**Background**

We are a service company that inspects damaged industrial and nuclear buildings, and we build our own field equipment. Our crews need a tracked stair-climbing survey robot to go in first, film, measure radiation and come back while people stay outside. Thick concrete blocks radio, so it trails a data tether.

**Goals**

- Climb and descend stairs of up to 45 degrees with steps up to 200 mm high, and free itself when its belly is grounded.
- Drive at 0.25 m/s or more.
- Carry 1 kg of sensors beside a camera that looks out from at least 650 mm above the floor.
- Pay out at least 35 m of tether and wind it in again.
- Work for one hour, ten minutes of it at full drive load.
- Stop all motion from a switch on the robot while computer and cameras stay alive.
- Change batteries in gloves, without tools.

**Constraints**

- Pass a gap 400 mm wide and 900 mm high. Stow within 750 mm of length for the van.
- Weigh 45 kg or less. Either end may be snatched up by one handle, with 480 N upward.
- IP65, because it is hosed down after each job. Air up to 40 °C.
- Run on 25.2 V, to suit our chargers.
- Ten robots a year. Materials and bought parts should stay under 30,000 euros a robot, and tooling under 15,000 euros in all.
- Our own small machine shop makes it. Its machines have three axes, and two fitters do all the assembly.

**Design reasoning**

**What the stairs ask for**

A 45 degree stair with 200 mm steps has its noses 200 x 1.414 = 283 mm apart. A track must always rest on two of them, or the robot pitches at every step. That takes a base of at least 566 mm.

I expect more than the 45 kg allowed, so I size for 49 kg plus 1 kg of sensors. On the slope that pulls 50 x 9.81 x 0.707 = 347 N.

**Long on the stair, short in the van**

One fixed track is simple, but with wheels 115 mm over the lugs the 750 mm leave only 635 between its axles. When a nose leaves its lower end, the next lies just 635/2 - 283 = 35 mm behind the middle. On 45 degrees the robot then tips back, unless its centre of gravity is under 35 mm above the noses. I take a short hull with 393 mm between its axles and add four tracked flippers, each 268 mm from root to tip. Stretched out they give a base of 393 + 2 x 268 = 929 mm, which always covers three noses. The flipper lugs run within 2.5 mm of the main tracks' line.

If front and rear flippers stood side by side, they could fold past each other. A flipper takes 44 mm of width on each side, so the robot would grow from 351 to about 439 mm and miss the 400 mm gap. They therefore share one plane. The price is an interlock: one pair may fold past 100 degrees only while the other stands within 100.

Each pair shares a through shaft and one drive. Four separate flippers would need two more drive units, with costly motors and reducers, and add mass.

**Belts that leave little bare belly**

Two belts 98 mm wide wrap the hull, with only 39 mm between them. In that gap lies the spine, a sealed gear case of two 6061 halves. A hull box on each side holds the drives. The right side is the left side turned half round, so both use the same parts.

Cogs in the middle of each belt run between two acetal rails. Aramid plies carry the pull, and polyamide facings keep them off the rails. Roller and tip axles are eccentrics that set the tension.

The main pulley is a bell over its axle housing. Its belt's centre, 68.5 mm from the robot's middle, thus lies between the axle bearings at 45 and 82 mm.

**Four flat drives**

Between spine and lid there are 99 mm. A planetary gear motor of this power is usually longer, so each unit has a frameless motor of 0.42 N m, a size 20 strain wave reducer, a brake and an encoder. A pinion of 18 teeth, an idler and a wheel of 34 lead to the track axle or the flipper shaft.

- Tracks: 0.42 x 30 x 34/18 at 72% gives 17 N m. The slope asks 347/2 x 0.0455 = 7.9 N m of each. The motor's 3,700 rpm become 65 rpm, or 0.31 m/s.
- Flippers: 0.42 x 160 x 34/18 at 57% gives 72 N m a pair, with 110 N m allowed for 3 s. Lifting the robot on its tips takes 490/2 x 0.268 = 66 N m a pair, and about 81 with the tips scrubbing.

At rated flipper torque the reducer gives 72/1.89 = 38 N m, and a little more for the gears' losses, against its 40. At peak it gives 58, and a track's reducer gives 45/1.89 = 24 against its 15. The maker must confirm both for short peaks.

At 110 N m the teeth carry 110/0.034 = 3,235 N. On the pinion that is 3,235/(11 x 2 x 0.31) = 474 MPa, so the gears are of case-hardened 16MnCr5. The flipper shaft of 42CrMo4 is 20 mm thick, with 13 mm left between opposite key seats. Even a round core of 13 mm would see 16 x 110,000/(3.14 x 13³) = 255 MPa of shear, against about 430 at yield if it is quenched and tempered. Fatigue of key seats and teeth has still to be worked out.

**Lifting by one end**

The deck is a 12 mm plate, pocketed from below to a 4 mm skin. A 480 N pull at a handle bends it most at the pocket 169 mm away: 480 x 0.169 = 81 N m. Two ribs and the skin give a section modulus of about 1,225 mm³, so the stress is 66 MPa, far below the 240 MPa yield of 6061-T6.

**Looking out and staying connected**

A 22 x 2 mm tube carries the camera head. A stay ties it to the reel case at 412 mm. With about 3 kg on top, a full sideways pull gives 29 N x 321 mm / 577 mm³ = 16 MPa.

A round camera plate would end under the camera and leave the sensors no place. So it has an ear 80 mm wide that reaches 150 mm from the middle, on the side away from the reel. Two slots take the sensors' screws or straps. With 1 kg at 110 mm, the 4 mm plate bends over the 95 mm outside the mast head: 9.81 x 95 / 213 = 4 MPa. The mast gets 9.81 x 110 / 577 = 2 MPa from it. Sensors up to 60 mm high leave the camera's level view free.

The reel hangs on the outside of a narrow case beside the mast. Its spool holds 44 m of 3 mm fibre cable, and an optical rotary joint leads the signal out. A driven measuring wheel pushes the tether out and counts it. A hanging guide arm tells a taut tether from a slack one.

**Power, heat and the stop**

Each hull box may draw 27 A at peak, together 54 A. One 30 A pack can't give that, so two packs of 10 Ah work in parallel. Brakes, reel and electronics add up to 7 A. That passes the packs' 60 A, so the drives' joint peak must be limited. Each pack is held by a hook-and-loop strap and a plug with a coupling ring.

The electronics housing is closed against water. An aluminium bridge through its floor leads about 12 W from computer and converters into the deck.

One cable runs from the housing to each hull box, through a deck gland and a 20 mm channel in the spine. No cable crosses a track or flipper joint. The stop switch takes away the drives' enable line and the brakes' supply, but not the computer's or the cameras'.

**Ten a year in a three-axis shop**

Flat parts are laser-cut, and the router cuts the spine and the deck's pockets. Round parts are turned and drilled in jigs. Housings with many bosses are sintered from PA12, because ten a year never repay an injection mould. The tooling money goes into compression moulds for the two belt types, which serve six belts a robot. Motors, reducers, bearings, servo drives, cameras and batteries are bought.

**Putting it together, and getting back in**

The gears and flipper shafts go into the right spine half, and the left half closes over them. Axle and drive units are screwed on from outside. The deck is built aside with the housing's tray and the reel case, and fitted as one. Then come lids, main belts and flippers, and last the mast, the housing's cover and the batteries.

At the flipper tips each bearing is pressed only through the ring that grips, or through both rings at once, so no force crosses the balls.

With side plate and hull lid off, a drive unit comes out without parting the spine. The lid is 296 mm long and the flipper belts' lugs stand 283 apart, so it has to be tilted out between them. A new main belt costs more work, as both flippers on that side must come off.

**Check against the brief**

- Stairs of 45 degrees: pull met, 747 N against 347. Balance is to be tested: the lowest nose may lie only 464 - 283 = 181 mm behind the middle, so the centre of gravity must stay lower than that above the noses. Its height must first be worked out from the masses.
- Freeing itself: to be tested. It takes about 81 N m, over the rated 72 but under the 3 s peak of 110. The reducer then gives 43 N m, which its maker must allow.
- Speed: met, 0.31 m/s against 0.25.
- Sensors: the mast and the camera plate's ear carry 1 kg by calculation, with 16 + 2 = 18 MPa against 240. The mast's sway is to be tested.
- View: met, 741 mm against 650.
- Tether: length met. Ten turns stay on the core and 0.8 m inside it, which leaves about 40 m against 35. Winding in is to be tested, as nothing leads the tether across the spool. If it piles up, the guide needs a traverse.
- One hour: to be tested. Ten minutes at 24 + 7 A use 5.2 of 20 Ah, which leaves 18 A on average for the rest.
- Stop: met for tracks, flippers and reel, with computer and cameras alive. The switch leaves the camera's motors alive inside its dome, so the computer halts them when the servo drives fall silent. Behind a closed dome a command is enough, but it is still to be tested.
- Battery change: no tools needed. The plugs' coupling rings, 19 mm across, are to be tested with gloves.
- 25.2 V: met, by both packs. Their end-of-charge voltage has to be matched to the chargers.
- Gap and stowing: met, 351 of 400 wide, 788 of 900 high and 643 of 750 long with the flippers folded up.
- Mass: missed. The estimate is 49 kg against 45. Before release at least 4 kg must come off the metal parts, and their strength has to be worked out anew. The model still has the heavy parts.
- Handle load: the deck meets it. The bought handles need a proof load.
- IP65 and 40 °C: to be tested, once the drives' heat in the closed hull boxes is worked out.
- Cost and tooling: not costed. Shared left and right parts, paired flippers, four like drive units and sintered housings serve them. Parts and moulds have to be priced before release.
- Three-axis shop and two fitters: not shown. Who cuts and hardens the gears is open, and a first build must prove the assembly.

One risk stays. There is no slip clutch, so a fall on to braked flippers can overload their gears. It stays open until their drive has a torque limiter, or a sum for the fall shows that the gears bear it.

design.py (build123d, millimetres) builds the pieces and their assembly, and ends with product, the parts list, where each made piece names the folder of its shop programs. Its other words: bodies: what moves as one, the first standing still; joins: how the copies of a body hold; joints: a tree, each at 0 in the pose drawn; stops: copies that meet at the end of a range; couples: gears, screws, belts and cables; rolls: how it runs on the floor; springs: their two ends; cables: drawn only; order: each copy with the way it comes from, and how far; show: about six seconds of the product at work; along: threaded on before the wire is fixed; yearly: how many are made in a year; spec: the ratings, loads, sizes and flows of such a product; drives: what moves each axis; tools: tool points with their payload. Part 1 of 4:

FILE: design.py
"""Tracked stair-climbing survey robot: two body-wide tracks, four flippers, tether reel and camera mast.

The white housing is the front (-y). The hull is the same when turned half round, so left and right share their pieces.
Pieces on a cross axis lie along their own z, which counts from the robot's middle plane.
"""
import math

from build123d import *


# Running gear
AXLE_Y, AXLE_Z = 196.5, 57.5
PULLEY_D, PULLEY_FLANGE_D = 90, 94
ROLLER_Y, ROLLER_Z, ROLLER_D = 143, 150, 32
FLIPPER_L, FLIPPER_INTERLOCK = 268, 100
ROLLER_ECCENTRIC, TIP_ECCENTRIC, STUB_D = 3, 2, 15  # roller and tip axles are eccentrics that set the belts' tension; they stand at mid travel
ROLLER_THROW = -22  # from a roller's centre to its pivot, square to the belt's pull
MAIN_BELT_T, FLIPPER_BELT_T, CORD = 4.5, 3, 0.5  # carcasses, and the pitch line above their inner face
CORD_MARGIN, CORD_GAP = 2, 10  # rubber beside the cord plies, and between the main belt's two
FACING_T = 1  # wear fabric inside the main belt's cords
MAIN_LUG_H, FLIPPER_LUG_H, LUG_FOOT, LUG_TOP, MAIN_LUG_GAP, MAIN_LUG_TAPER = 8, 7, 14, 5, 22, 12
COGS, COG_D, NOTCH_D = 16, 9.6, 10.4
MAIN_BELT_X, MAIN_BELT_W, MAIN_LUGS, MAIN_COG_W = 19.5, 98, 32, 34
MAIN_COG_X, MAIN_COG_END = (MAIN_BELT_X + (MAIN_BELT_W + s * MAIN_COG_W) / 2 for s in (-1, 1))
COG_PLAY, MAIN_HUB_D, ROLLER_L, ROLLER_TREAD = 1, 60, 51, 32
MAIN_PLY_W, FACING_W = (MAIN_BELT_W - CORD_GAP) / 2 - CORD_MARGIN, 29
MAIN_PLIES, FACINGS = ((CORD_MARGIN, MAIN_BELT_W - CORD_MARGIN - width) for width in (MAIN_PLY_W, FACING_W))
FLIPPER_BELT_X, FLIPPER_BELT_W, FLIPPER_LUGS, FLIPPER_COG_W = 142, 22, 23, 19
PULLEY_X, PULLEY_HUB_X, PULLEY_END, BELT_FLANGE_T = 17, 97, 118, 2
ARM_X, ARM_T, ARM_W, ARM_ROOT_D, ARM_CORNER = 131, 6, 36, 86, 8
ROOT_BEARING, ROOT_BEARING_X, NECK_D, ROOT_SPIGOT_D, ARM_LIP_D = (60, 75, 7), 129, 64, 42, 71
NECK_END, ARM_SEAT_D = ROOT_BEARING_X + ROOT_BEARING[2], ROOT_BEARING[1] - 0.02
SMALL_PULLEY_X, RING_X, RING_T, RING_BORE = 138, 161.5, 3, 62
PLATE_X, PLATE_T, PLATE_W, PLATE_END_D, PLATE_BEVEL = 165, 6, 76, 90, 2
CHEEK_GAP = PLATE_X - ARM_X - ARM_T
SPACER_D, SPACER_BORE, BLOCK_LIP, BLOCK_HEAD_SEAT = 12, 4.2, 3.5, 2.5
CAP_D, CAP_T = 52, 4
TIP_AXLE = [(17.5, 138.5), (STUB_D + 0.01, PLATE_X)]
TIP_SEAT_D, TIP_SPIGOT_D, TIP_SPIGOTS, TIP_SLOT = 10, 9.96, (2.5, PLATE_T - 0.2), 1.5
SHAFT_D, AXLE_D, AXLE_BORE, AXLE_END = 20, 35, 21, 130.8
IDLE_AXLE_X, DRIVE_AXLE_X = 35.2, 1  # inner ends
AXLE_BEARING, AXLE_BEARINGS, SEAL_X, TIP_BEARINGS = (35, 55, 10), (40, 77), 88, (TIP_AXLE[0][1], 159)
AXLE_SEAT_D, FLANGE_T, LEAD_IN = 60, 6, 0.5
AXLE_BOSS_D, AXLE_BOSS_X, AXLE_FLANGE_T = 79, 26, 8
CIRCLIPS = (AXLE_BEARINGS[0] - 1.5, PULLEY_END + 0.1)
GROOVE_D, GROOVE_W = 33, 1.6  # DIN 471
GROOVES = (AXLE_BEARINGS[0] - GROOVE_W, CIRCLIPS[1])
KEY_L, GEAR_KEY_X, PULLEY_KEY_X = 18, 13, 107
FLIPPER_KEY_L, FLIPPER_KEY_X, HUB_KEY_X, PULLEY_SLEEVE_L = 32, 17, 148.8, 12
RECESS_X = NECK_END + PULLEY_SLEEVE_L

# Hull
SPINE_T, POCKET_DEPTH, NOSE_R, NECK_Y = 16, 12, 44, 128
NOSE_SCREW_R, NOSE_LOBE_D, NOSE_BLEND, NOSE_PAD_ANGLES, GREASE_RUN = 43.5, 10, 7.5, (2, 34), 22
NOSE_LOBE_ANGLES, NOSE_TOP_ANGLE, SEAM_GRIP = (-45, -88), 100, 11
BOX_Y, BOX_BOTTOM, BOX_FLOOR, BOX_TOP, BOX_WALL, BOX_LOW_ROW, BOX_HIGH_ROW = 148, 19.5, 23, 158.5, 4, 26, 152
LID_X, LID_T, GASKET_T, GASKET_GAP = 115, 4, 2, 1.6
SIDE_X, SIDE_T, SIDE_BEVEL, CLINCH_D = LID_X + LID_T, 5, 1.5, 7.15
CLINCH_L, DOWEL_SLIP = 3.5, 6.02
RAIL_X, RAIL_L, RAIL_W, RAIL_T, RAIL_RAMP, RAIL_SCREW_Y, RAIL_WEAR = (38, 99), 320, 24, 6, (12, 3), 138, 1.5  # a rail behind each row of lugs
RAIL_FLOAT, RAIL_SEAT_D = 1.5, 8.96 + 2 * RAIL_WEAR  # a rail's slot: its travel each way, and its mouth for a sunk ISO 10642 M4 head
GLIDE_TAPE_W, GLIDE_TAPE_T = 36, 0.5
CHANNEL_Y, CHANNEL_W, DECK_GLAND_D = 28, 20, 20  # cable ways up through spine and deck, which pass an XT60 plug
SERVO_Y, BOARD_Z, STANDOFF_L, BOARD_T = 25, 72, 30, 1.6
DRIVE_BOARD, POWER_BOARD = (108, 72), (100, 76)

# Final gears and drive units
MODULE, WHEEL_TEETH, IDLER_TEETH, PINION_TEETH, BACKLASH = 2, 34, 23, 18, 0.1
GEAR_X, GEAR_END, TRAIN_RISE, IDLER_BORE = 0.6, 11.6, 6, 14
IDLER_PIN_D = 12
IDLER_PIN = [(IDLER_PIN_D + 0.03, -POCKET_DEPTH), (IDLER_PIN_D - 0.03, SPINE_T)]  # pressed end, and an f7 journal for the wrapped bushes
WASHER_T, IDLER_WASHER, AXLE_WASHER = 1, (12, 26), (30, 47)  # thrust washers AS 1226 and AS 3047
IDLER_REACH = MODULE * (WHEEL_TEETH + IDLER_TEETH) / 2
DRIVE_REACH = IDLER_REACH + MODULE * (IDLER_TEETH + PINION_TEETH) / 2
TRACK_RATIO, FLIPPER_RATIO = 30, 160
OUTPUT_X, CUP_X, SPLINE_X, SPLINE_END, WAVE_END = 14, 24, 44, 51.5, 57.5
MOTOR_X, STACK_X, STACK_END, BRAKE_X, ENCODER_X = 63, 70, 84, 96, 110
UNIT_D, UNIT_FLANGE_D, SPLINE_D, STATOR_D, OUTPUT_SEAT_D, ROTOR_BEARINGS = 73, 88, 70, 50, 30.01, (60, 89)
OUTPUT_BEARING, LEAD_SLOT_X = (30, 55, 10), STACK_END + 1
OUTPUT_SHIM_T, OUTPUT_NIP = 0.5, 0.05  # shims are chosen to the measured seat, so that the unit's screws nip the outer ring by 0.02 to 0.07
WAVE_FLAT, BRAKE_FLAT = 3.7, 3.3

# Deck and white housing
DECK_Z, DECK_T, DECK_X, TONGUE_X, TONGUE_Y = 195, 12, 117, 62, 318
DECK_TOP = DECK_Z + DECK_T
DECK_POCKETS = [((42, 194), (45, -1)), ((28, 116), (96, -50)), ((84, 40), (0, 156)), ((84, 86), (0, 247)), ((64, 90), (0, -198))]  # underneath, on both sides
HANDLE_Y, HANDLE_SPAN = 305, 104
HOUSING_Y, TRAY_X, TRAY_L, TRAY_Z, SEAM_Z, COVER_TOP = -266, 123, 141, 214, 253, 294
COVER_X, COVER_L, COVER_CORNER, SHELL = 118, 109, 37, 3
LENS_AT, PORT_AT, LED_X, LED_Z, GAUGE_AT = (-52, 268), (59, 277), (-96, -79, -62), 225, (98, 84)
SOCKETS, SOCKET_D, SOCKET_H, PLUG_H = [(-58, 84), (-34, 76), (-10, 68)], 16, 9, 24
BOARD_X, BOARD_Y, BOSS_TOP = 52, 65, 225
FOAM_T, FOAM_GAP, COVER_GRIP = 3, 2, 6
BRIDGE_FLANGE, BRIDGE_BOSS, BRIDGE_HEAD_SEAT, SPREADER_T = (122, 56), (108, 40), 2, 5
GAP_PADS = {"Converter": (30, 46, 3.5, 3), "Computer": (-33, 40, 2, 1.6)}  # middle, length, thickness, and the gap it is squeezed to
BRIDGE_TOPS = {"Converter": BOSS_TOP - GAP_PADS["Converter"][3], "Computer": BOSS_TOP - SPREADER_T - GAP_PADS["Computer"][3]}
STOP_BEZEL, GAUGE_BEZEL = (27, 21), (14, 32)
STOP_BARREL_D, GAUGE_BARREL_D, BARREL_FLAT, PANEL_SEAL_T, PANEL_SEAL_GAP = 16, 10, 0.7, 1, 0.8

# Batteries
BATTERY_AT, BATTERY_W, BATTERY_L, BATTERY_H = (88, -61), 50, 104, 149
PACK_SOCKET = (-14, 0)
CRADLE_H, CRADLE_FLOOR, CRADLE_SEAT, CRADLE_WALL = 48, 6, 4, 3
HOOD_T, HOOD_W, HOOD_LIP, HOOD_LIP_W, HOOD_DROP = 1.5, 46, 18, 92, 125
HOOD_X, HOOD_STEP = BATTERY_W / 2 + 0.2, -2
STRAP_X, STRAP_W, STRAP_T = (94, -102), 16, 1.5

# Reel case, reel and tether guide
CASE_X, CASE_W, WALL_T, CASE_LID_T, CASE_LID_BEVEL = 16, 29, 3, 3, 1
CASE_FRONT, CASE_FOOT, CASE_REAR, CASE_TOP, BAR_W = -246, -120, 197, 445, 16
CASE_IN, CASE_OUT, CASE_FACE = CASE_X + WALL_T, CASE_X + CASE_W - WALL_T, CASE_X + CASE_W
CASE_CHIN = [(CASE_FRONT, CASE_TOP), (CASE_FRONT, 352), (-150, 330), (CASE_FOOT, 300), (CASE_FOOT, DECK_TOP)]
HINGES_Y, HINGE_PIN, HINGE_HOLE = (-216, -24, 170), (CASE_X - 1.5, CASE_TOP + CASE_LID_T + 1.5), (11, 8)
REEL_AT, SPOOL_D, SPOOL_X, SPOOL_END, SPOOL_T, CORE_D, COIL_D = (87, 357), 180, 50, 89, 3, 80, 134
REEL_TEETH, REEL_PINION_TEETH, REEL_GEAR_X, REEL_GEAR_W, CORE_KEY_X = 54, 36, 25.5, 10, 59  # module 1
CHAMBER_X, CHAMBER_D, FIBRE_GROOVE_R, FIBRE_GROOVE_W, FIBRE_GROOVE_TURN, FIBRE_BORE_END, FIBRE_WINDOW_L = 65, 27, 26, 4, 30, 75, 16  # the fibre's way into the spool core
SPLICE_COVER_T, SPLICE_ROOM, SPLICE_FLOOR, SPLICE, SPLICE_R = 1.5, (44, 74), 58, (40, 4), 25  # a ring-shaped room in the core, and the splice on its floor
CORE_END = SPOOL_END - SPLICE_COVER_T
REEL_MOTOR_AT = (REEL_AT[0] - (REEL_TEETH + REEL_PINION_TEETH) / 2, REEL_AT[1])
DRIVE_BOX_AT, DRIVE_BOX = (62.5, 355), (101, 82, 111)
GUIDE_AT, GUIDE_BLOCK, PIVOT_AT = (-215, 378), (42, 30, 37), (52.5, 8)
TETHER_X, TETHER_WAY_D = 59.5, 5
EYELET_SHANK, FAIRLEAD_Y, FAIRLEAD_R, ENTRY_R, BELL_ANGLE = (9, 4), -GUIDE_BLOCK[0] / 2 - 3, 12, 2, 75  # ceramic guides at both ends of the block
WHEEL_AT, PINCH_AT, GUIDE_ROOM, LEVER_BACK, PINCH_RANGE = (69, -3), (PIVOT_AT[0], -3), (-7, 11), CASE_FACE + 1, (-3, 10.6)
SPRING_Y, SPRING_D, SPRING_WIRE, SPRING_FITTED, SPRING_FREE = -14.5, 6, 0.5, 6.5, 14  # 10 N on a tether of 3, 6 N on one of 1.5
ROD_AT, KNOB_Y, KNOB_D, ARM_LEAN, ARM_L = (30.5, 405), -313, 24, 21, 86
ARM_GROOVES = [(z, 6, 8) for z in (34, 56)]
FEED_MOTOR_L, FEED_SHAFT_D, FEED_FLAT, FEED_EAR_TURN, FEED_LEAD_AT = 26, 4, 1.5, 55, (GUIDE_AT[0] + 34, GUIDE_AT[1] - 12)
FEED_TYRE_D, WHEEL_SCREW, SENSOR_SCREWS = 16, (0, 7), (-13, 13)
REAR_CAMERA_AT, REAR_CAMERA_DIP, REAR_CAMERA_BOX, REAR_CAMERA_SCREWS, REAR_LEAD_AT = (190, 350), 30, (28, 30, 40), [(0, -18), (0, -34)], (130, 380)  # behind the case
CASE_UNITS = {"converter": (-42, 266), "dosimeter": (-40, 385), "driver": (110, 262)}

# Mast
MAST_Y, MAST_D, MAST_WALL, MAST_FOOT_Z, MAST_TOP, STAY_Z = -84, 22, 2, 223, 610, 412
MAST_LEADS, TIES_Z, COUPLER_AT = [(14.2, 1), (10, 10.2), (-13.2, 0)], (508, 530, 548), (5, -64, 468)
HEAD_Z, HEAD_W, HEAD_CLAMPS, CAMERA_Y, CAMERA_Z, CAMERA_PLATE_T = 562, 31, (14, 38), -112, 668, 4
SLEEVE_D, SLEEVE_H, SLEEVE_SCREW_Z, DOME_D, DOME_Z = 132, 50, 26, 94, 741
LAMP_Z, LAMP_BACK, LAMP_W, LAMP_H, LAMP_L, REAR_LAMP_OUT = 641, 38, 76, 34, 27, 10
EAR_REACH, EAR_W, SENSORS_X, SENSOR_SLOT_L, SENSOR_SLOTS_Y = 150, 80, -110, 60, (-25, 25)  # the camera plate's ear, on the side away from the reel

# Metric threads: pitch, tap drill, clearance hole
THREADS = {2.5: (0.45, 2.05, 2.9), 3: (0.5, 2.5, 3.4), 4: (0.7, 3.3, 4.5), 5: (0.8, 4.2, 5.5), 6: (1, 5, 6.6), 8: (1.25, 6.8, 9), 16: (1.5, 14.5, 17),
           20: (1.5, 18.5, 21)}
CUT = Mode.SUBTRACT
STANDING = (Align.CENTER, Align.CENTER, Align.MIN)


def polar(r, angle, about=(0, 0)):
    return about[0] + r * math.cos(math.radians(angle)), about[1] + r * math.sin(math.radians(angle))


def bolt_circle(d, count, start=0, about=(0, 0)):
    return [polar(d / 2, start + 360 * k / count, about) for k in range(count)]


def both(points):
    """The points and their mirror images."""
    return [(s * x, y) for x, y in points for s in (1, -1)]


def corners(x, y, about=(0, 0)):
    return [(about[0] + u, about[1] + v) for u, v in both([(x, y), (x, -y)])]


def symmetric(half):
    """An outline from its right half, listed from the bottom up."""
    return half + [(-p[0], *p[1:]) for p in reversed(half) if p[0]]


# Hole patterns
IDLER_AT, DRIVE_AT = (polar(r, 180 - TRAIN_RISE, (AXLE_Y, AXLE_Z)) for r in (IDLER_REACH, DRIVE_REACH))
SPINE_SCREWS = [(168, 112), (158, 21), (70, 180), (27, 29)]
SEAM_SCREWS = [polar(NOSE_SCREW_R, a, (AXLE_Y, AXLE_Z)) for a in (*NOSE_LOBE_ANGLES, *NOSE_PAD_ANGLES, NOSE_TOP_ANGLE)]  # round each final gear
JACKING_HOLE, BOX_DOWELS, DECK_DOWELS = (160, 130), [(54, BOX_LOW_ROW), (-54, BOX_HIGH_ROW)], [(8, -56), (-8, 56)]
BOX_SCREWS = both([(139, BOX_LOW_ROW), (139, 110), (108, BOX_HIGH_ROW)])
LID_SCREWS = BOX_SCREWS + [(y, z) for y in (-54, 0, 54) for z in (BOX_LOW_ROW, BOX_HIGH_ROW)]
SIDE_SCREWS = both([(82, 140), (87, 113)])
ROLLER_PINS = both([polar(ROLLER_ECCENTRIC, ROLLER_THROW, (ROLLER_Y, ROLLER_Z))])
STANDOFFS = corners(DRIVE_BOARD[0] / 2 - 4, DRIVE_BOARD[1] / 2 - 4)
SERVO_SCREWS = [(0, -27), (0, 27)]
HOUSING_SCREWS = bolt_circle(71, 8, 22.5)
UNIT_SCREWS = [polar(40.5, a) for a in (60, 120, 240, 300)]
SPLINE_SCREWS, CUP_SCREWS = bolt_circle(62, 12), bolt_circle(24, 8)
BRAKE_SCREWS, ENCODER_SCREWS = bolt_circle(41, 3, 60), bolt_circle(24, 2, 90)
PULLEY_SCREWS, RING_SCREWS, HUB_SCREWS, HUB_DOWELS = bolt_circle(52, 4, 45), bolt_circle(73, 4, 45 - 180 / COGS), corners(22, 9), bolt_circle(46, 2, 90)
TIP_SCREW, BLOCK_SCREWS = (FLIPPER_L, 0), [(FLIPPER_L / 2 + x, 0) for x in (-68, 0, 68)]
DECK_SCREWS = both([(8, -119), (8, 0), (8, 119)])
HANDLE_SCREWS = corners(HANDLE_SPAN / 2, HANDLE_Y)
EYE_BOLTS = both([(99, 20), (99, 74)])
TRAY_FEET, COVER_POSTS, COVER_TABS = both([(45, 14), (45, 126)]), both([(71, 8)]), both([(80, COVER_L + 8)])
BOARD_SCREWS = corners(POWER_BOARD[0] / 2 - 4, POWER_BOARD[1] / 2 - 4)
BRIDGE_SCREWS = corners(46, 12, (0, BOARD_Y))
FUSE_PEGS = [(34, 16.8), (16, 16.8)]
CRADLE_SCREWS = [(-14, -36), (-14, 36)]
POST_Y = CASE_REAR - BAR_W / 2
NOSE_SCREWS = [(CASE_FRONT + 8, 422), (CASE_FRONT + 8, 362), (-146, 337), (CASE_FOOT + 8, 240)]
POST_SCREWS = [(POST_Y, 240), (POST_Y, 335), (POST_Y, 425)]
CASE_FEET = [(CASE_X + CASE_W / 2, CASE_FOOT + BAR_W / 2), (CASE_X + CASE_W / 2, POST_Y)]
HOLDER_SCREWS, SPOOL_SCREWS, REEL_MOTOR_SCREWS = bolt_circle(38, 3), bolt_circle(36, 4, 45), bolt_circle(28, 4, 45)
FEED_SCREWS = bolt_circle(29, 2, FEED_EAR_TURN)
DRIVE_BOX_SCREWS = corners(DRIVE_BOX[0] / 2 - 7, DRIVE_BOX[1] / 2 - 7)
GUIDE_SCREWS, UNIT_EARS, STAY_SCREWS = [(-3, -11), (15, -11)], both([(30, 0)]), both([(19, 0)])
HEAD_SCREWS, CAMERA_SCREWS, LAMP_SCREWS = [(0, -22), (0, 22)], corners(48, 20), both([(12, LAMP_BACK + 9)])
LAMP_HOLES = [p for x, y in LAMP_SCREWS for p in ((x, -y), (x, y + REAR_LAMP_OUT))]


# ---------------------------------------------------------------- features

def frame_of(axis, point, level, way=1):
    """A frame on the axis named through the point (its two other coordinates), with z along the axis or against it."""
    u, v = point
    origin, x_dir, z_dir = {"x": ((level, u, v), (0, 1, 0), (way, 0, 0)), "y": ((u, level, v), (1, 0, 0), (0, way, 0)), "z": ((u, v, level), (1, 0, 0), (0, 0, way))}[axis]
    return Plane(origin, x_dir, z_dir).location


def rounds(points, d, start, end, axis="z", mode=Mode.ADD):
    with Locations(*[frame_of(axis, p, min(start, end)) for p in points]):
        Cylinder(d / 2, abs(end - start), align=STANDING, mode=mode)


def drill(points, d, start, end, axis="z"):
    rounds(points, d, start, end, axis, CUT)


def clear(points, m, start, end, axis="z"):
    drill(points, THREADS[m][2], start, end, axis)


def tap(points, m, start, end, axis="z"):
    """Blind threads; the tap drill goes three pitches further."""
    drill(points, m, start, end, axis)
    drill(points, THREADS[m][1], start, end + math.copysign(3 * THREADS[m][0], end - start), axis)


def sink(points, m, start, end, axis="z", below=0):
    """Clearance holes with seats for ISO 10642 heads at start, or that far below it."""
    clear(points, m, start, end, axis)
    with Locations(*[frame_of(axis, p, start, math.copysign(1, end - start)) for p in points]):
        Cone(1.12 * m + below, m / 2, 0.62 * m + below, align=STANDING, mode=CUT)


def lead_in(points, d, level, way):
    """Chamfers on the mouths of bores that run that way along z."""
    with Locations(*[frame_of("z", p, level, way) for p in points]):
        Cone(d / 2 + LEAD_IN, d / 2 - LEAD_IN, 2 * LEAD_IN, align=STANDING, mode=CUT)


def outline(points):
    """A polygon; a third number rounds that corner."""
    with BuildSketch() as sketch:
        flat = [p[:2] for p in points]
        turn = sum(a[0] * b[1] - a[1] * b[0] for a, b in zip(flat, flat[1:] + flat[:1]))
        Polygon(*(flat if turn > 0 else flat[::-1]), align=None)
        for p in points:
            if len(p) > 2:
                fillet(sketch.vertices().sort_by_distance((*p[:2], 0))[0], p[2])
    return sketch.sketch


def pad(width, height, r=0, at=(0, 0)):
    with BuildSketch() as sketch:
        with Locations(at):
            RectangleRounded(width, height, r) if r else Rectangle(width, height)
    return sketch.sketch


def oblong(length, width, at=(0, 0), angle=0):
    with BuildSketch() as sketch:
        with Locations(at):
            SlotOverall(length, width, rotation=angle)
    return sketch.sketch


def prism(sketch, start, end, axis="z", mode=Mode.ADD):
    way = -1 if axis == "y" else 1
    extrude(frame_of(axis, (0, 0), start, way) * sketch, end - start, dir=[float(axis == a) for a in "xyz"], mode=mode)


def section(start, outer, inner=(), edge=0.5):
    """Half the section of a turned piece from its steps (diameter, up to z), with lead-in chamfers on all outer corners."""
    def stairs(steps):
        levels = [start] + [z for _, z in steps]
        return [(d / 2, z) for (d, _), pair in zip(steps, zip(levels, levels[1:])) for z in pair]

    loop, points = stairs(outer) + stairs(inner or [(0, outer[-1][1])])[::-1], []
    for before, here, after in zip(loop[-1:] + loop, loop, loop[1:] + loop[:1]):
        back, on = Vector(before) - Vector(here), Vector(after) - Vector(here)
        if edge and here[0] and on.cross(back).Z > 0 and min(back.length, on.length) > 2 * edge:
            points += [tuple(Vector(here) + way.normalized() * edge)[:2] for way in (back, on)]
        else:
            points.append(here)
    return Plane.XZ * outline(points)


def wraps(wheels):
    """For wheels (x, y, r) listed anticlockwise: the angles at which a band meets and leaves each."""
    leaves = [math.degrees(math.atan2(b[1] - a[1], b[0] - a[0]) - math.acos((a[2] - b[2]) / math.dist(a[:2], b[:2]))) for a, b in zip(wheels, wheels[1:] + wheels[:1])]
    return [(meet, meet + (leave - meet) % 360) for meet, leave in zip(leaves[-1:] + leaves, leaves)]


def band_edges(wheels, out=0):
    """Runs and arcs of that band, from where it leaves the last wheel."""
    arcs = [[polar(w[2] + out, a, w) for a in (meet, (meet + leave) / 2, leave)] for w, (meet, leave) in zip(wheels, wraps(wheels))]
    return [e for last, arc in zip(arcs[-1:] + arcs, arcs) for e in (Edge.make_line(last[2], arc[0]), Edge.make_three_point_arc(*arc))]


def band(wheels, out=0):
    return Sketch([Face(Wire(band_edges(wheels, out)))])


def stations(wheels, count, lead=0):
    """Evenly spaced frames on a belt's pitch line, with y pointing outward."""
    edges, frames = band_edges(wheels, CORD), []
    for k in range(count):
        run = (k + lead) * sum(e.length for e in edges) / count
        for edge in edges:
            if run <= edge.length:
                frames.append(Plane(edge @ (run / edge.length), -(edge % (run / edge.length)), (0, 0, 1)).location)
                break
            run -= edge.length
    return frames


def gear(module, teeth):
    """Involute spur teeth of 20 degrees, the first on +x."""
    pitch = module * teeth / 2
    base, root, tip = pitch * math.cos(math.radians(20)), pitch - 1.25 * module, pitch + 1.05 * module
    involute = lambda r: math.sqrt((r / base) ** 2 - 1) - math.acos(base / r)
    half = lambda r: math.degrees((math.pi * module / 2 - BACKLASH) / (2 * pitch) + involute(pitch) - involute(max(r, base)))
    radii = [root + (tip - root) * k / 5 for k in range(6)]
    edges, step = [], 360 / teeth
    for mid in (k * step for k in range(teeth)):
        edges += [Edge.make_spline([Vector(polar(r, mid + flank * half(r))) for r in radii]) for flank in (-1, 1)]
        edges.append(Edge.make_three_point_arc(*[polar(tip, mid + s * half(tip)) for s in (-1, 0, 1)]))
        edges.append(Edge.make_line(polar(root, mid + half(root)), polar(root, mid + step - half(root))))
    return Wire(edges)


def cut_teeth(module, teeth, start, end):
    prism(Face(Wire.make_circle(module * teeth), [gear(module, teeth)]), start, end, mode=CUT)


def key_seat(shaft_d, levels, width=6, length=KEY_L, side=1):
    """DIN 6885 seats on the +x or -x side of a shaft."""
    for z in levels:
        prism(oblong(length, width, (0, z), 90), side * key_floor(shaft_d, width), side * shaft_d, "x", CUT)


def key_floor(shaft_d, width=6):
    return shaft_d / 2 - (width + 1) / 2


def keyway_top(bore, width=6):
    return key_floor(bore, width) + width + 0.3


def keyway(bore, start, end, width=6, sides=(1,)):
    """DIN 6885 keyways on the +x side of a bore, or on both."""
    top = keyway_top(bore, width)
    for side in sides:
        prism(pad(top, width, at=(side * top / 2, 0)), start, end, mode=CUT)


def flatted(d, flat):
    """A round with a flat on its +x side."""
    with BuildSketch() as sketch:
        Circle(d / 2)
        with Locations((flat + d / 2, 0)):
            Rectangle(d, d, mode=CUT)
    return sketch.sketch


def turned(start, outer, inner=(), edge=0.5):
    with BuildPart() as piece:
        revolve(section(start, outer, inner, edge))
    return piece.part


# ---------------------------------------------------------------- hull

MAIN_WHEELS = [(AXLE_Y, AXLE_Z, PULLEY_D / 2), (ROLLER_Y, ROLLER_Z, ROLLER_D / 2), (-ROLLER_Y, ROLLER_Z, ROLLER_D / 2), (-AXLE_Y, AXLE_Z, PULLEY_D / 2)]
FLIPPER_WHEELS = [(FLIPPER_L, 0, PULLEY_D / 2), (0, 0, PULLEY_D / 2)]
BOX_ROOF = BOX_TOP - BOX_WALL
BOX_OUTSIDE = symmetric([(BOX_Y, BOX_BOTTOM, 6), (BOX_Y, 112, 6), (113, BOX_TOP, 6)])
BOX_INSIDE = symmetric([(0, 35, 6), (16, BOX_FLOOR, 10), (38, BOX_FLOOR, 10), (54, 35, 6), (70, BOX_FLOOR, 10), (126, BOX_FLOOR, 10), (BOX_Y - BOX_WALL, 41, 10),
                        (BOX_Y - BOX_WALL, 92, 10), (100, BOX_ROOF, 10), (70, BOX_ROOF, 10), (54, 143, 6), (38, BOX_ROOF, 10), (16, BOX_ROOF, 10), (0, 143, 6)])
UNIT_FRAMES = [Pos(*DRIVE_AT) * Rot(0, 0, 180 - TRAIN_RISE), Pos(-DRIVE_AT[0], DRIVE_AT[1]) * Rot(0, 0, TRAIN_RISE)]  # x away from the axle
NOSE_SLOPE = wraps(MAIN_WHEELS)[0][1]
GREASE_AT = polar(GREASE_RUN, NOSE_SLOPE + 90, polar(NOSE_R, NOSE_SLOPE, (AXLE_Y, AXLE_Z)))
GREASE_PLUGS = [Plane((x, y, SPINE_T / 2), (0, 0, 1), (u, v, 0)).location for (x, y), (u, v) in zip(both([GREASE_AT]), both([polar(1, NOSE_SLOPE)]))]


def make_spine_half():
    """Half of the gear case between the belts; its joints are closed with liquid sealant, and each end takes 40 g of EP gear grease."""
    axles, drives, plain = both([(AXLE_Y, AXLE_Z)]), both([DRIVE_AT]), band(MAIN_WHEELS, NOSE_R - PULLEY_D / 2)
    with BuildPart() as half:
        with BuildSketch() as shape:
            add(plain)
            add(outline(symmetric([(NECK_Y, ROLLER_Z), (NECK_Y, DECK_Z)])))
            fillet([v for v in shape.vertices() if abs(abs(v.X) - NECK_Y) < 0.1 and v.Y < DECK_Z - 1], 8)
            # a raised pad and two lobes on each nose take the seam's screws
            first, last = NOSE_PAD_ANGLES
            for s in (1, -1):
                arc = [polar(NOSE_SCREW_R, 90 - s * (90 - a), (s * AXLE_Y, AXLE_Z)) for a in (first, (first + last) / 2, last)]
                SlotArc(Edge.make_three_point_arc(*arc[::s]), NOSE_LOBE_D)
            with Locations(*both(SEAM_SCREWS[:len(NOSE_LOBE_ANGLES)])):
                Circle(NOSE_LOBE_D / 2)
            on_lobe = lambda v: any(abs(math.dist((abs(v.X), v.Y), p) - NOSE_LOBE_D / 2) < 0.01 for p in SEAM_SCREWS)
            fillet([v for v in shape.vertices() if on_lobe(v) and plain.wire().distance_to(v) < 0.01], NOSE_BLEND)
        extrude(amount=SPINE_T)
        rounds(axles, AXLE_BOSS_D, SPINE_T, AXLE_BOSS_X)
        for centres, d in ((axles, 76), (both([IDLER_AT]), 53), (drives, 48)):  # gear rooms
            drill(centres, d, 0, POCKET_DEPTH)
        drill(drives, 48, 0, SPINE_T)
        # seats of the axle housings, and of the output bearings that centre the drive units
        for centres, d, floor, mouth in ((axles, AXLE_SEAT_D, 0, AXLE_BOSS_X), (drives, OUTPUT_BEARING[1], OUTPUT_X - OUTPUT_SHIM_T + OUTPUT_NIP, SPINE_T)):
            drill(centres, d, floor, mouth)
            lead_in(centres, d, mouth, -1)
        for centres, d, mouth in ((both([IDLER_AT]), IDLER_PIN_D, POCKET_DEPTH), (ROLLER_PINS, 6, 0)):
            drill(centres, d, 0, SPINE_T)
            lead_in(centres, d, mouth, 1)
        prism(pad(80, 40, 8, (0, 132)), 0, SPINE_T, mode=CUT)  # window between the boxes
        prism(pad(128, 66, 8, (0, 72)), 0, 4.5, mode=CUT)  # pockets that save weight
        for s in (1, -1):
            prism(pad(80, 28, 8, (s * 87, 128)), 0, POCKET_DEPTH, mode=CUT)
            prism(pad(CHANNEL_W, 70, at=(s * CHANNEL_Y, DECK_Z - 30)), 0, 7, mode=CUT)
        tap([(y + u, z + v) for y, z in axles for u, v in HOUSING_SCREWS], 4, AXLE_BOSS_X, AXLE_BOSS_X - 9.5)
        tap([tuple((at * Pos(*p)).position)[:2] for at in UNIT_FRAMES for p in UNIT_SCREWS], 4, SPINE_T, SPINE_T - 11.2)
        clear(BOX_SCREWS, 4, 0, SPINE_T)
        drill(BOX_SCREWS, 8, 0, 8)
        drill(BOX_DOWELS, 6, SPINE_T - 8.6, SPINE_T)
        clear(SPINE_SCREWS, 5, 0, SPINE_T)
        drill(SPINE_SCREWS, 9.5, 10, SPINE_T)
        tap([(-x, y) for x, y in SPINE_SCREWS], 5, 0, 11.3)
        clear(SEAM_SCREWS, 4, 0, SPINE_T)
        drill(SEAM_SCREWS, 7.5, SEAM_GRIP, SPINE_T)
        tap([(-x, y) for x, y in SEAM_SCREWS], 4, 0, 10.2)
        drill([JACKING_HOLE], 5, 0, SPINE_T)  # a spine screw in this thread parts the halves
        tap([(x, y + BOARD_Z) for x, y in STANDOFFS + corners(SERVO_Y, SERVO_SCREWS[1][1])], 3, SPINE_T, 8)
        tap([(y, x) for x, y in DECK_SCREWS if x > 0], 5, DECK_Z, DECK_Z - 14, "y")
        drill([DECK_DOWELS[0][::-1]], 6, DECK_Z - 8.6, DECK_Z, "y")
        with Locations(*GREASE_PLUGS):
            Cylinder(5 / 2, 2 * 16, mode=CUT)
    return half.part


def make_hull_box():
    end = LID_X - GASKET_GAP
    with BuildPart() as box:
        prism(outline(BOX_OUTSIDE), SPINE_T, end)
        prism(outline(BOX_INSIDE), SPINE_T, end, mode=CUT)
        tap(BOX_SCREWS, 4, SPINE_T, SPINE_T + 9.5)
        drill(BOX_DOWELS, DOWEL_SLIP, SPINE_T, SPINE_T + 10)
        rounds(LID_SCREWS, 7, end, LID_X)  # the lid seats on these, with the gasket squeezed by a fifth
        tap(LID_SCREWS, 4, LID_X, LID_X - 9.5)
        tap(both([(RAIL_SCREW_Y, x) for x in RAIL_X]), 4, BOX_BOTTOM, BOX_BOTTOM + 8.7, "y")
    return box.part


def make_lid_gasket():
    with BuildPart() as gasket:
        prism(outline(BOX_OUTSIDE), 0, GASKET_T)
        prism(outline(symmetric([(132, 33, 8), (132, 106, 8), (103, 145.5, 8)])), 0, GASKET_T, mode=CUT)
        drill(LID_SCREWS, 7.4, 0, GASKET_T)
    return gasket.part


def make_hull_lid():
    with BuildPart() as lid:
        prism(outline(BOX_OUTSIDE), 0, LID_T)
        sink(LID_SCREWS, 4, LID_T, 0)
        drill(SIDE_SCREWS, CLINCH_D, 0, LID_T)  # for closed-end nuts
    return lid.part


def make_side_plate():
    """Shield over the lid, with a hand hole and two notched ears for the roller axles."""
    with BuildPart() as plate:
        prism(outline(symmetric([(56, 17, 12), (95, 50, 12), (97, 102, 6), (120, 103, 8), (159, 134, 10), (159, 164, 10), (147, 164, 3), (143, 160, 4), (139, 164, 3),
                                 (130, 164, 8), (114, 150, 8)])), 0, SIDE_T)
        chamfer(plate.edges().group_by(Axis.Z)[-1], SIDE_BEVEL)
        prism(pad(84, 32, 10, (0, 86)), 0, SIDE_T, mode=CUT)
        clear(SIDE_SCREWS + ROLLER_PINS, 5, 0, SIDE_T)
    return plate.part


def make_slide_rail():
    """The belt's facing runs up a ramp at either end; the screws lie under the wear allowance.
    One screw fixes the rail. The other, just seated and thread-locked, stands in a countersunk slot, so that the acetal grows and shrinks freely on the box."""
    end, (run, drop), slot = RAIL_L / 2, RAIL_RAMP, THREADS[4][2]
    with BuildPart() as rail:
        prism(outline(symmetric([(end, 0), (end, RAIL_T - drop), (end - run, RAIL_T)])), -RAIL_W / 2, RAIL_W / 2, "y")
        sink([(-RAIL_SCREW_Y, 0)], 4, RAIL_T, 0, below=RAIL_WEAR)
        prism(oblong(slot + 2 * RAIL_FLOAT, slot, (RAIL_SCREW_Y, 0)), 0, RAIL_T, mode=CUT)
        chamfer(rail.edges(Select.LAST).group_by(Axis.Z)[-1], (RAIL_SEAT_D - slot) / 2)
    return rail.part


def make_glide_tape():
    """On the box's floor and round its corners, for the cogs when a stone presses the belt up between the rails."""
    with BuildPart() as tape:
        with BuildSketch():
            add(outline(BOX_OUTSIDE))
            offset(amount=GLIDE_TAPE_T)
            add(outline(BOX_OUTSIDE), mode=CUT)
            add(pad(RAIL_L, 10, at=(0, BOX_BOTTOM)), mode=Mode.INTERSECT)
        extrude(amount=GLIDE_TAPE_W / 2, both=True)
    return tape.part


def make_roller_axle():
    """A key in the bonded stud turns it; the stud's nut clamps it to the side plate."""
    with BuildPart() as axle:
        revolve(section(SPINE_T, [(STUB_D - 0.1, SIDE_X)]))
        drill([(-ROLLER_ECCENTRIC, 0)], 6, SPINE_T, SPINE_T + 11)
        tap([(-ROLLER_ECCENTRIC, 0)], 5, SIDE_X, SIDE_X - 12)
    return axle.part


def make_top_roller():
    """Two run hub to hub on each axle; the belt's cogs pass between their treads."""
    return turned(0, [(ROLLER_D - 2 * FACING_T, ROLLER_TREAD), (20, ROLLER_L)], [(STUB_D, ROLLER_L)])


def belt_layer(wheels, inside, outside, width):
    """An endless band of fabric; its faces count from the cords' inner face."""
    with BuildPart() as layer:
        prism(band(wheels, outside), 0, width)
        prism(band(wheels, inside), 0, width, mode=CUT)
    return layer.part


def belt(wheels, width, carcass, lugs, lug_height, cog_span, inlays, facing=0, taper=0, gap=0):
    pitch = math.pi * (PULLEY_D + 2 * CORD) / COGS
    cogs = round(sum(e.length for e in band_edges(wheels, CORD)) / pitch)
    face, crest = carcass - CORD, carcass - CORD + lug_height
    with BuildPart() as lug:
        prism(outline(symmetric([(LUG_FOOT / 2, face - 2), (LUG_TOP / 2, crest)])), 0, width)
        if taper:
            prism(outline([(face + 2, width), (crest, width), (crest, width - taper)]), -LUG_FOOT, LUG_FOOT, "x", CUT)
        if gap:
            notch = symmetric([(gap / 2 - 6, face - 2), (gap / 2 + 4, crest)])
            prism(outline([(y, width / 2 + z) for z, y in notch]), -LUG_FOOT, LUG_FOOT, "x", CUT)
    with BuildPart() as loop:
        prism(band(wheels, carcass), 0, width)
        for start, end in ((0, cog_span[0]), (cog_span[1], width)):
            if start < end:
                prism(band(wheels, -facing), start, end, mode=CUT)
        with BuildSketch():
            add(band(wheels, -facing))
            with Locations(*stations(wheels, cogs)), Locations((0, -facing)):
                Circle(COG_D / 2, mode=CUT)
        extrude(amount=width, mode=CUT)
        with Locations(*stations(wheels, lugs, 0.1)):
            add(lug.part)
        add(inlays, mode=CUT)
    return loop.part


def make_main_cord_ply():
    """Endless aramid cords on the pitch line; between the two plies the rubber runs unbroken into the cogs."""
    return belt_layer(MAIN_WHEELS, 0, 2 * CORD, MAIN_PLY_W)


def make_belt_facing():
    """Covers the cords on each side of the cogs, where the rails bear."""
    return belt_layer(MAIN_WHEELS, -FACING_T, 0, FACING_W)


def main_inlays():
    return [Pos(0, 0, z) * layer for layer, levels in ((make_main_cord_ply(), MAIN_PLIES), (make_belt_facing(), FACINGS)) for z in levels]


def make_main_belt():
    """Its cogs run down the middle, between the slide rails."""
    cog_span = (MAIN_COG_X - MAIN_BELT_X, MAIN_COG_END - MAIN_BELT_X)
    return belt(MAIN_WHEELS, MAIN_BELT_W, MAIN_BELT_T, MAIN_LUGS, MAIN_LUG_H, cog_span, main_inlays(), FACING_T, MAIN_LUG_TAPER, MAIN_LUG_GAP)


def make_flipper_cord_ply():
    """Endless aramid cords on the pitch line; the rubber runs through their open weave into the cogs."""
    return belt_layer(FLIPPER_WHEELS, 0, 2 * CORD, FLIPPER_BELT_W - 2 * CORD_MARGIN)


def flipper_inlays():
    return [Pos(0, 0, CORD_MARGIN) * make_flipper_cord_ply()]


def make_flipper_belt():
    return belt(FLIPPER_WHEELS, FLIPPER_BELT_W, FLIPPER_BELT_T, FLIPPER_LUGS, FLIPPER_LUG_H, (FLIPPER_BELT_W - FLIPPER_COG_W, FLIPPER_BELT_W), flipper_inlays())


# ---------------------------------------------------------------- drive unit

def make_pinion_shaft():
    with BuildPart() as shaft:
        revolve(section(GEAR_X, [(MODULE * (PINION_TEETH + 2), OUTPUT_X), (OUTPUT_SEAT_D, CUP_X), (15.98, CUP_X + 3)]))
        cut_teeth(MODULE, PINION_TEETH, GEAR_X, OUTPUT_X)
        tap(CUP_SCREWS, 4, CUP_X, CUP_X - 8.1)
    return shaft.part


def make_gear_housing():
    with BuildPart() as housing:
        revolve(section(SPINE_T, [(UNIT_FLANGE_D, SPINE_T + FLANGE_T), (UNIT_D, SPLINE_X + 3)], [(OUTPUT_BEARING[1] - 0.02, CUP_X), (48, CUP_X + 2), (54, SPLINE_X), (SPLINE_D + 0.03, SPLINE_X + 3)]))
        clear(UNIT_SCREWS, 4, SPINE_T, SPINE_T + FLANGE_T)
        tap(SPLINE_SCREWS, 3, SPLINE_X, SPLINE_X - 8)
    return housing.part


def make_bearing_plate():
    """Wall between reducer and motor; it centres on both."""
    with BuildPart() as plate:
        revolve(section(SPLINE_END - 3, [(UNIT_D, MOTOR_X), (STATOR_D, MOTOR_X + 2)],
                        [(SPLINE_D + 0.03, SPLINE_END), (54, WAVE_END + 1), (17, ROTOR_BEARINGS[0]), (19, MOTOR_X + 2)]))
        clear(SPLINE_SCREWS, 3, SPLINE_END, MOTOR_X)
    return plate.part


def lead_slot():
    """Way out for the motor's phase and sensor leads, behind its end windings."""
    return oblong(22, 10, (24, 0))


def make_motor_housing():
    with BuildPart() as housing:
        revolve(section(MOTOR_X, [(UNIT_D, MOTOR_X + 4), (55, BRAKE_X)], [(STATOR_D + 0.05, STACK_END), (47.5, ROTOR_BEARINGS[1]), (19, ROTOR_BEARINGS[1] + 5.2), (17, BRAKE_X)]))
        clear(SPLINE_SCREWS, 3, MOTOR_X, MOTOR_X + 4)
        drill(BRAKE_SCREWS, 3, ROTOR_BEARINGS[1], BRAKE_X)
        prism(lead_slot(), LEAD_SLOT_X, BRAKE_X, mode=CUT)
    return housing.part

def make_rotor_shaft():
    start, end = SPLINE_X + 0.3, ENCODER_X - 4
    with BuildPart() as shaft:
        revolve(section(start, [(8.98, WAVE_END), (10.01, ROTOR_BEARINGS[0] + 5), (12.5, STACK_X - 1), (25.96, STACK_END), (29, STACK_END + 2),
                                       (12.5, ROTOR_BEARINGS[1]), (10.01, BRAKE_X - 1), (7.97, end)], edge=0.3))
        prism(pad(4, 10, at=(WAVE_FLAT + 2, 0)), SPLINE_X, WAVE_END - 1, mode=CUT)
        prism(pad(4, 10, at=(BRAKE_FLAT + 2, 0)), BRAKE_X, end, mode=CUT)
        tap([(0, 0)], 4, start, start + 8)
    return shaft.part


def make_circular_spline():
    with BuildPart() as ring:
        revolve(section(SPLINE_X, [(SPLINE_D, SPLINE_END)], [(51.4, SPLINE_END)], 0.3))
        clear(SPLINE_SCREWS, 3, SPLINE_X, SPLINE_END)
    return ring.part


def make_flexspline():
    with BuildPart() as cup:
        revolve(section(CUP_X, [(32, CUP_X + 3), (51, SPLINE_END)], [(16, CUP_X + 5), (49.6, SPLINE_END)], 0))
        revolve(section(CUP_X + 3.8, [(49.6, CUP_X + 5)], [(32, CUP_X + 5)], 0), mode=CUT)
        clear(CUP_SCREWS, 4, CUP_X, CUP_X + 5)
    return cup.part


def make_wave_generator():
    with BuildPart() as cam:
        revolve(section(SPLINE_X, [(49.2, SPLINE_END), (21, WAVE_END)]))
        prism(flatted(9, WAVE_FLAT + 0.03), SPLINE_X, WAVE_END, mode=CUT)
        drill([(0, 0)], 9, WAVE_END - 1.5, WAVE_END)
    return cam.part


def make_stator():
    """Lamination stack with its potted end windings and Hall sensors."""
    return turned(STACK_X - 4, [(45.5, STACK_X), (STATOR_D, STACK_END), (45.5, STACK_END + 4)], [(36, STACK_X), (35, STACK_END), (36, STACK_END + 4)], 0.3)


def make_rotor():
    return turned(STACK_X, [(33.8, STACK_END)], [(26, STACK_END)], 0.3)


def make_brake_body():
    with BuildPart() as body:
        revolve(section(BRAKE_X, [(48, ENCODER_X)], [(15, BRAKE_X + 2), (35, BRAKE_X + 4.6), (15, ENCODER_X)]))
        clear(BRAKE_SCREWS, 3, BRAKE_X, ENCODER_X)
        drill(BRAKE_SCREWS, 6, ENCODER_X - 4, ENCODER_X)
        drill(ENCODER_SCREWS, 2.5, ENCODER_X - 5, ENCODER_X)
    return body.part


def make_brake_disc():
    with BuildPart() as disc:
        revolve(section(BRAKE_X + 0.5, [(13, BRAKE_X + 2.1), (34, BRAKE_X + 4.5), (13, BRAKE_X + 8.5)], edge=0))
        prism(flatted(8, BRAKE_FLAT + 0.03), BRAKE_X, ENCODER_X, mode=CUT)
    return disc.part


def make_encoder():
    with BuildPart() as reader:
        prism(pad(24, 32, 4), ENCODER_X, ENCODER_X + 2.5)
        clear(ENCODER_SCREWS, 2.5, ENCODER_X, ENCODER_X + 2.5)
    return reader.part


def make_encoder_magnet():
    return turned(0, [(6, 3)], edge=0)


def make_idler_gear():
    with BuildPart() as wheel:
        revolve(section(GEAR_X, [(MODULE * (IDLER_TEETH + 2), GEAR_END)], [(IDLER_BORE, POCKET_DEPTH - WASHER_T - 0.1), (IDLER_WASHER[1] + 1, GEAR_END)], 0.3))
        cut_teeth(MODULE, IDLER_TEETH, GEAR_X, GEAR_END)
    return wheel.part


def make_idler_pin():
    return turned(-SPINE_T, IDLER_PIN)


def final_wheel(bore, hub_d, hub_end, keys=(1,)):
    with BuildPart() as wheel:
        revolve(section(GEAR_X, [(MODULE * (WHEEL_TEETH + 2), GEAR_END), (hub_d, hub_end)], [(bore, hub_end)]))
        cut_teeth(MODULE, WHEEL_TEETH, GEAR_X, GEAR_END)
        keyway(bore, GEAR_X, hub_end, sides=keys)
    return wheel.part


def make_track_gear():
    return final_wheel(AXLE_D + 0.06, 46, CIRCLIPS[0])


def make_flipper_gear():
    return final_wheel(SHAFT_D, 36, IDLE_AXLE_X - 1.7, (1, -1))


# ---------------------------------------------------------------- axles

def make_axle_housing():
    (first, second), seat = AXLE_BEARINGS, AXLE_BEARING[1] - 0.01
    with BuildPart() as housing:
        revolve(section(AXLE_BOSS_X - 4, [(AXLE_SEAT_D - 0.03, AXLE_BOSS_X), (AXLE_BOSS_D, AXLE_BOSS_X + AXLE_FLANGE_T), (63, SEAL_X + 8)],
                        [(56, first - 1), (seat, first + AXLE_BEARING[2]), (51, second), (seat, SEAL_X + 8)]))
        clear(HOUSING_SCREWS, 4, AXLE_BOSS_X, AXLE_BOSS_X + AXLE_FLANGE_T)
    return housing.part


def hollow_axle(start, keys):
    with BuildPart() as axle:
        revolve(section(start, [(AXLE_D + 0.01, AXLE_BEARINGS[1] + AXLE_BEARING[2]), (40, PULLEY_HUB_X), (AXLE_D - 0.06, AXLE_END)], [(23, start + 17), (AXLE_BORE, AXLE_END - 17.4), (23, AXLE_END)]))
        for z in GROOVES:
            revolve(section(z, [(AXLE_D + 2, z + GROOVE_W)], [(GROOVE_D, z + GROOVE_W)], 0), mode=CUT)
        key_seat(AXLE_D, keys)
    return axle.part


def make_drive_axle():
    return hollow_axle(DRIVE_AXLE_X, [GEAR_KEY_X, PULLEY_KEY_X])


def make_idle_axle():
    return hollow_axle(IDLE_AXLE_X, [PULLEY_KEY_X])


def make_flipper_shaft():
    """Two keys at the gear and at each hub."""
    with BuildPart() as shaft:
        revolve(section(-PLATE_X, [(SHAFT_D - 0.04, PLATE_X)]))
        for s in (1, -1):
            key_seat(SHAFT_D, [-HUB_KEY_X, FLIPPER_KEY_X, HUB_KEY_X], length=FLIPPER_KEY_L + 6, side=s)
            tap([(0, 0)], 8, s * PLATE_X, s * (PLATE_X - 16))
    return shaft.part


# ---------------------------------------------------------------- pulleys and flippers

MAIN_RIM_D, MAIN_NOTCH_X, MAIN_RIM_END = PULLEY_D - 2 * FACING_T, MAIN_COG_X - COG_PLAY, MAIN_COG_END + COG_PLAY / 2
MAIN_NOTCHES, FLIPPER_NOTCHES = (bolt_circle(d + 2 * CORD, COGS) for d in (MAIN_RIM_D, PULLEY_D))


def make_main_pulley():
    """A bell over the axle housing, with a flange toward the spine; its rim ends with the notches, so that the belt slides on."""
    with BuildPart() as pulley:
        revolve(section(PULLEY_X, [(PULLEY_FLANGE_D, MAIN_BELT_X - 0.5), (MAIN_RIM_D, MAIN_RIM_END), (77, PULLEY_HUB_X + 6), (MAIN_HUB_D, PULLEY_END)],
                        [(82, MAIN_NOTCH_X - 4), (71, PULLEY_HUB_X), (AXLE_D, PULLEY_END)]))
        drill(MAIN_NOTCHES, NOTCH_D, MAIN_NOTCH_X, MAIN_RIM_END)
        keyway(AXLE_D, PULLEY_HUB_X, PULLEY_END)
        tap(PULLEY_SCREWS, 4, PULLEY_END, PULLEY_END - 11.5)
    return pulley.part


def make_belt_flange():
    """Its drum closes the notches and carries the main belt's outer edge; its neck carries the inner arm's bearing and the root pulley."""
    with BuildPart() as flange:
        revolve(section(MAIN_COG_END + COG_PLAY, [(MAIN_RIM_D, PULLEY_END), (PULLEY_FLANGE_D, PULLEY_END + BELT_FLANGE_T), (NECK_D, ROOT_BEARING_X), (ROOT_BEARING[0] + 0.01, NECK_END)],
                        [(81, PULLEY_END - 3), (MAIN_HUB_D + 1, PULLEY_END), (45, PULLEY_END + 2), (AXLE_D, AXLE_END - 2), (ROOT_SPIGOT_D, NECK_END)]))
        clear(PULLEY_SCREWS, 4, PULLEY_END, NECK_END)
    return flange.part


SMALL_PULLEY = [(PULLEY_FLANGE_D, FLIPPER_BELT_X - 0.5), (PULLEY_D, RING_X)]


def notch_small_pulley():
    drill(FLIPPER_NOTCHES, NOTCH_D, SMALL_PULLEY[0][1], RING_X)
    tap(RING_SCREWS, 3, RING_X, RING_X - 10)


def make_root_pulley():
    """The flipper hub lies in its recess."""
    with BuildPart() as pulley:
        revolve(section(NECK_END - 3, [(ROOT_SPIGOT_D - 0.1, NECK_END), (NECK_D, SMALL_PULLEY_X), *SMALL_PULLEY], [(36, RECESS_X), (RING_BORE, RING_X)]))
        notch_small_pulley()
        drill(PULLEY_SCREWS, 6.1, NECK_END, RECESS_X)  # steel sleeves drive it and take the screws' force
    return pulley.part


def make_tip_pulley():
    end = RING_X + RING_T
    with BuildPart() as pulley:
        revolve(section(SMALL_PULLEY_X, [*SMALL_PULLEY, (RING_BORE - 0.4, end)], [(23.92, TIP_BEARINGS[0] + 5), (22, TIP_BEARINGS[1]), (23.92, end)]))
        notch_small_pulley()
    return pulley.part


def make_guide_ring():
    """Closes a pulley's notches once the belt is on, so that its cogs are guided from both sides."""
    with BuildPart() as ring:
        rounds([(0, 0)], PULLEY_D, 0, RING_T)
        drill([(0, 0)], RING_BORE, 0, RING_T)
        sink(RING_SCREWS, 3, RING_T, 0)
    return ring.part


def make_tip_axle():
    """Its eccentric spigots stand in both cheeks. With the cap off, a screwdriver turns it; the arm screw then clamps it."""
    start, end, pivot = ARM_X + ARM_T, PLATE_X + TIP_SPIGOTS[1], [(-TIP_ECCENTRIC, 0)]
    with BuildPart() as axle:
        revolve(section(start, TIP_AXLE, edge=0.3))
        rounds(pivot, TIP_SPIGOT_D, start - TIP_SPIGOTS[0], end)
        prism(pad(STUB_D, TIP_SLOT, at=pivot[0]), end - TIP_SLOT, end, mode=CUT)
        tap(pivot, 5, start - TIP_SPIGOTS[0], start + 7.5)
        tap(pivot, 3, end, end - 9)
    return axle.part


def make_tip_cap():
    with BuildPart() as cap:
        revolve(Plane.XZ * outline([(0, 0), (CAP_D / 2, 0), (CAP_D / 2, 1.5), (CAP_D / 2 - 5, CAP_T, 6), (0, CAP_T)]))
        sink([(0, 0)], 3, CAP_T, 0)
    return cap.part


def make_flipper_hub():
    with BuildPart() as hub:
        revolve(section(AXLE_END + 1.7, [(34, PLATE_X - 7), (58, PLATE_X)], [(SHAFT_D, PLATE_X)]))
        keyway(SHAFT_D, AXLE_END, PLATE_X, sides=(1, -1))
        drill(HUB_SCREWS, 5, PLATE_X - 7, PLATE_X)
        drill(HUB_DOWELS, 6, PLATE_X - 7, PLATE_X)
    return hub.part


def make_flipper_plate():
    with BuildPart() as plate:
        with BuildSketch() as shape:
            with Locations((0, 0), TIP_SCREW):
                Circle(PLATE_END_D / 2)
            add(pad(TIP_SCREW[0], PLATE_W, at=(TIP_SCREW[0] / 2, 0)))
            fillet([v for v in shape.vertices() if abs(abs(v.Y) - PLATE_W / 2) < 0.1], 30)
        extrude(amount=PLATE_T)
        chamfer(plate.edges().group_by(Axis.Z)[-1], PLATE_BEVEL)
        sink(HUB_SCREWS, 5, PLATE_T, 0)
        clear([(0, 0)], 8, 0, PLATE_T)
        drill([TIP_SCREW], TIP_SEAT_D, 0, PLATE_T)
        drill(HUB_DOWELS, DOWEL_SLIP, 0, 4.5)  # blind holes with flat floors
        drill(BLOCK_SCREWS, 3, 0, 4.3)
        drill(BLOCK_SCREWS, THREADS[3][1], 0, 5.2)
    return plate.part


def make_inner_arm():
    x, y = TIP_SCREW[0] + ARM_W / 2, ARM_W / 2
    with BuildPart() as arm:
        with BuildSketch() as shape:
            Circle(ARM_ROOT_D / 2)
            add(outline([(v, u) for u, v in symmetric([(y, 0), (y, x - ARM_CORNER), (y - ARM_CORNER, x)])]))
            fillet([v for v in shape.vertices() if abs(abs(v.Y) - y) < 0.1 and v.X < ARM_ROOT_D], 40)
            Circle(ARM_LIP_D / 2, mode=CUT)
        extrude(amount=ARM_T)
        drill([(0, 0)], ARM_SEAT_D, 0, NECK_END - ARM_X)
        lead_in([(0, 0)], ARM_SEAT_D, 0, 1)
        clear([TIP_SCREW], 5, 0, ARM_T)
        drill([TIP_SCREW], TIP_SEAT_D, ARM_T - TIP_SPIGOTS[0] - 0.3, ARM_T)
        clear(BLOCK_SCREWS, 3, 0, ARM_T)
        drill(BLOCK_SCREWS, 6, 0, BLOCK_HEAD_SEAT)  # a driver must reach the tie screws, so their heads lie sunk in the arm's plain face
    return arm.part


def make_cheek_spacer():
    """Three tie the inner arm to the flipper plate, through the slide blocks."""
    return turned(0, [(SPACER_D, CHEEK_GAP)], [(SPACER_BORE, CHEEK_GAP)], 0.3)


def make_slide_block():
    """Two, face to face, back both runs of the flipper belt on a stair's nose; its cogs run between their lips."""
    length, width = FLIPPER_L - 104, CHEEK_GAP / 2
    with BuildPart() as block:
        prism(pad(length, 86.5, 8), 0, BLOCK_LIP)
        prism(pad(length, 78, 8), BLOCK_LIP, width)
        for s in (1, -1):
            prism(pad(46, 62, 8, (s * 34, 0)), BLOCK_LIP, width, mode=CUT)
        drill([(x - FLIPPER_L / 2, y) for x, y in BLOCK_SCREWS], SPACER_D + 0.2, 0, width)
    return block.part


# ---------------------------------------------------------------- deck and white housing

def make_deck():
    with BuildPart() as deck:
        prism(outline(symmetric([(TONGUE_X, -TONGUE_Y, 6), (TONGUE_X, -150, 10), (DECK_X, -120, 6), (DECK_X, 102, 6), (TONGUE_X, 138, 10), (TONGUE_X, TONGUE_Y, 6)])), 0, DECK_T)
        for size, (x, y) in DECK_POCKETS:
            for side in {x, -x}:
                prism(pad(*size, 8, (side, y)), 0, DECK_T - 4, mode=CUT)
        sink(DECK_SCREWS, 5, DECK_T, 0)
        drill(DECK_DOWELS, DOWEL_SLIP, 0, DECK_T)
        sink([(0, MAST_Y)], 8, 0, DECK_T)
        drill(HANDLE_SCREWS + EYE_BOLTS, 6, 0, DECK_T)
        drill(both([(BATTERY_AT[0] + x, BATTERY_AT[1] + y) for x, y in CRADLE_SCREWS]), 4, 0, DECK_T)
        drill([(0, -CHANNEL_Y), (0, CHANNEL_Y)], DECK_GLAND_D, 0, DECK_T)  # M20 x 1.5
        clear(moved(TRAY_FEET + BRIDGE_SCREWS, (0, HOUSING_Y)), 4, 0, DECK_T)
        drill(moved(BRIDGE_SCREWS, (0, HOUSING_Y)), 8, 0, BRIDGE_HEAD_SEAT)
        clear(CASE_FEET, 6, 0, DECK_T)
    return deck.part
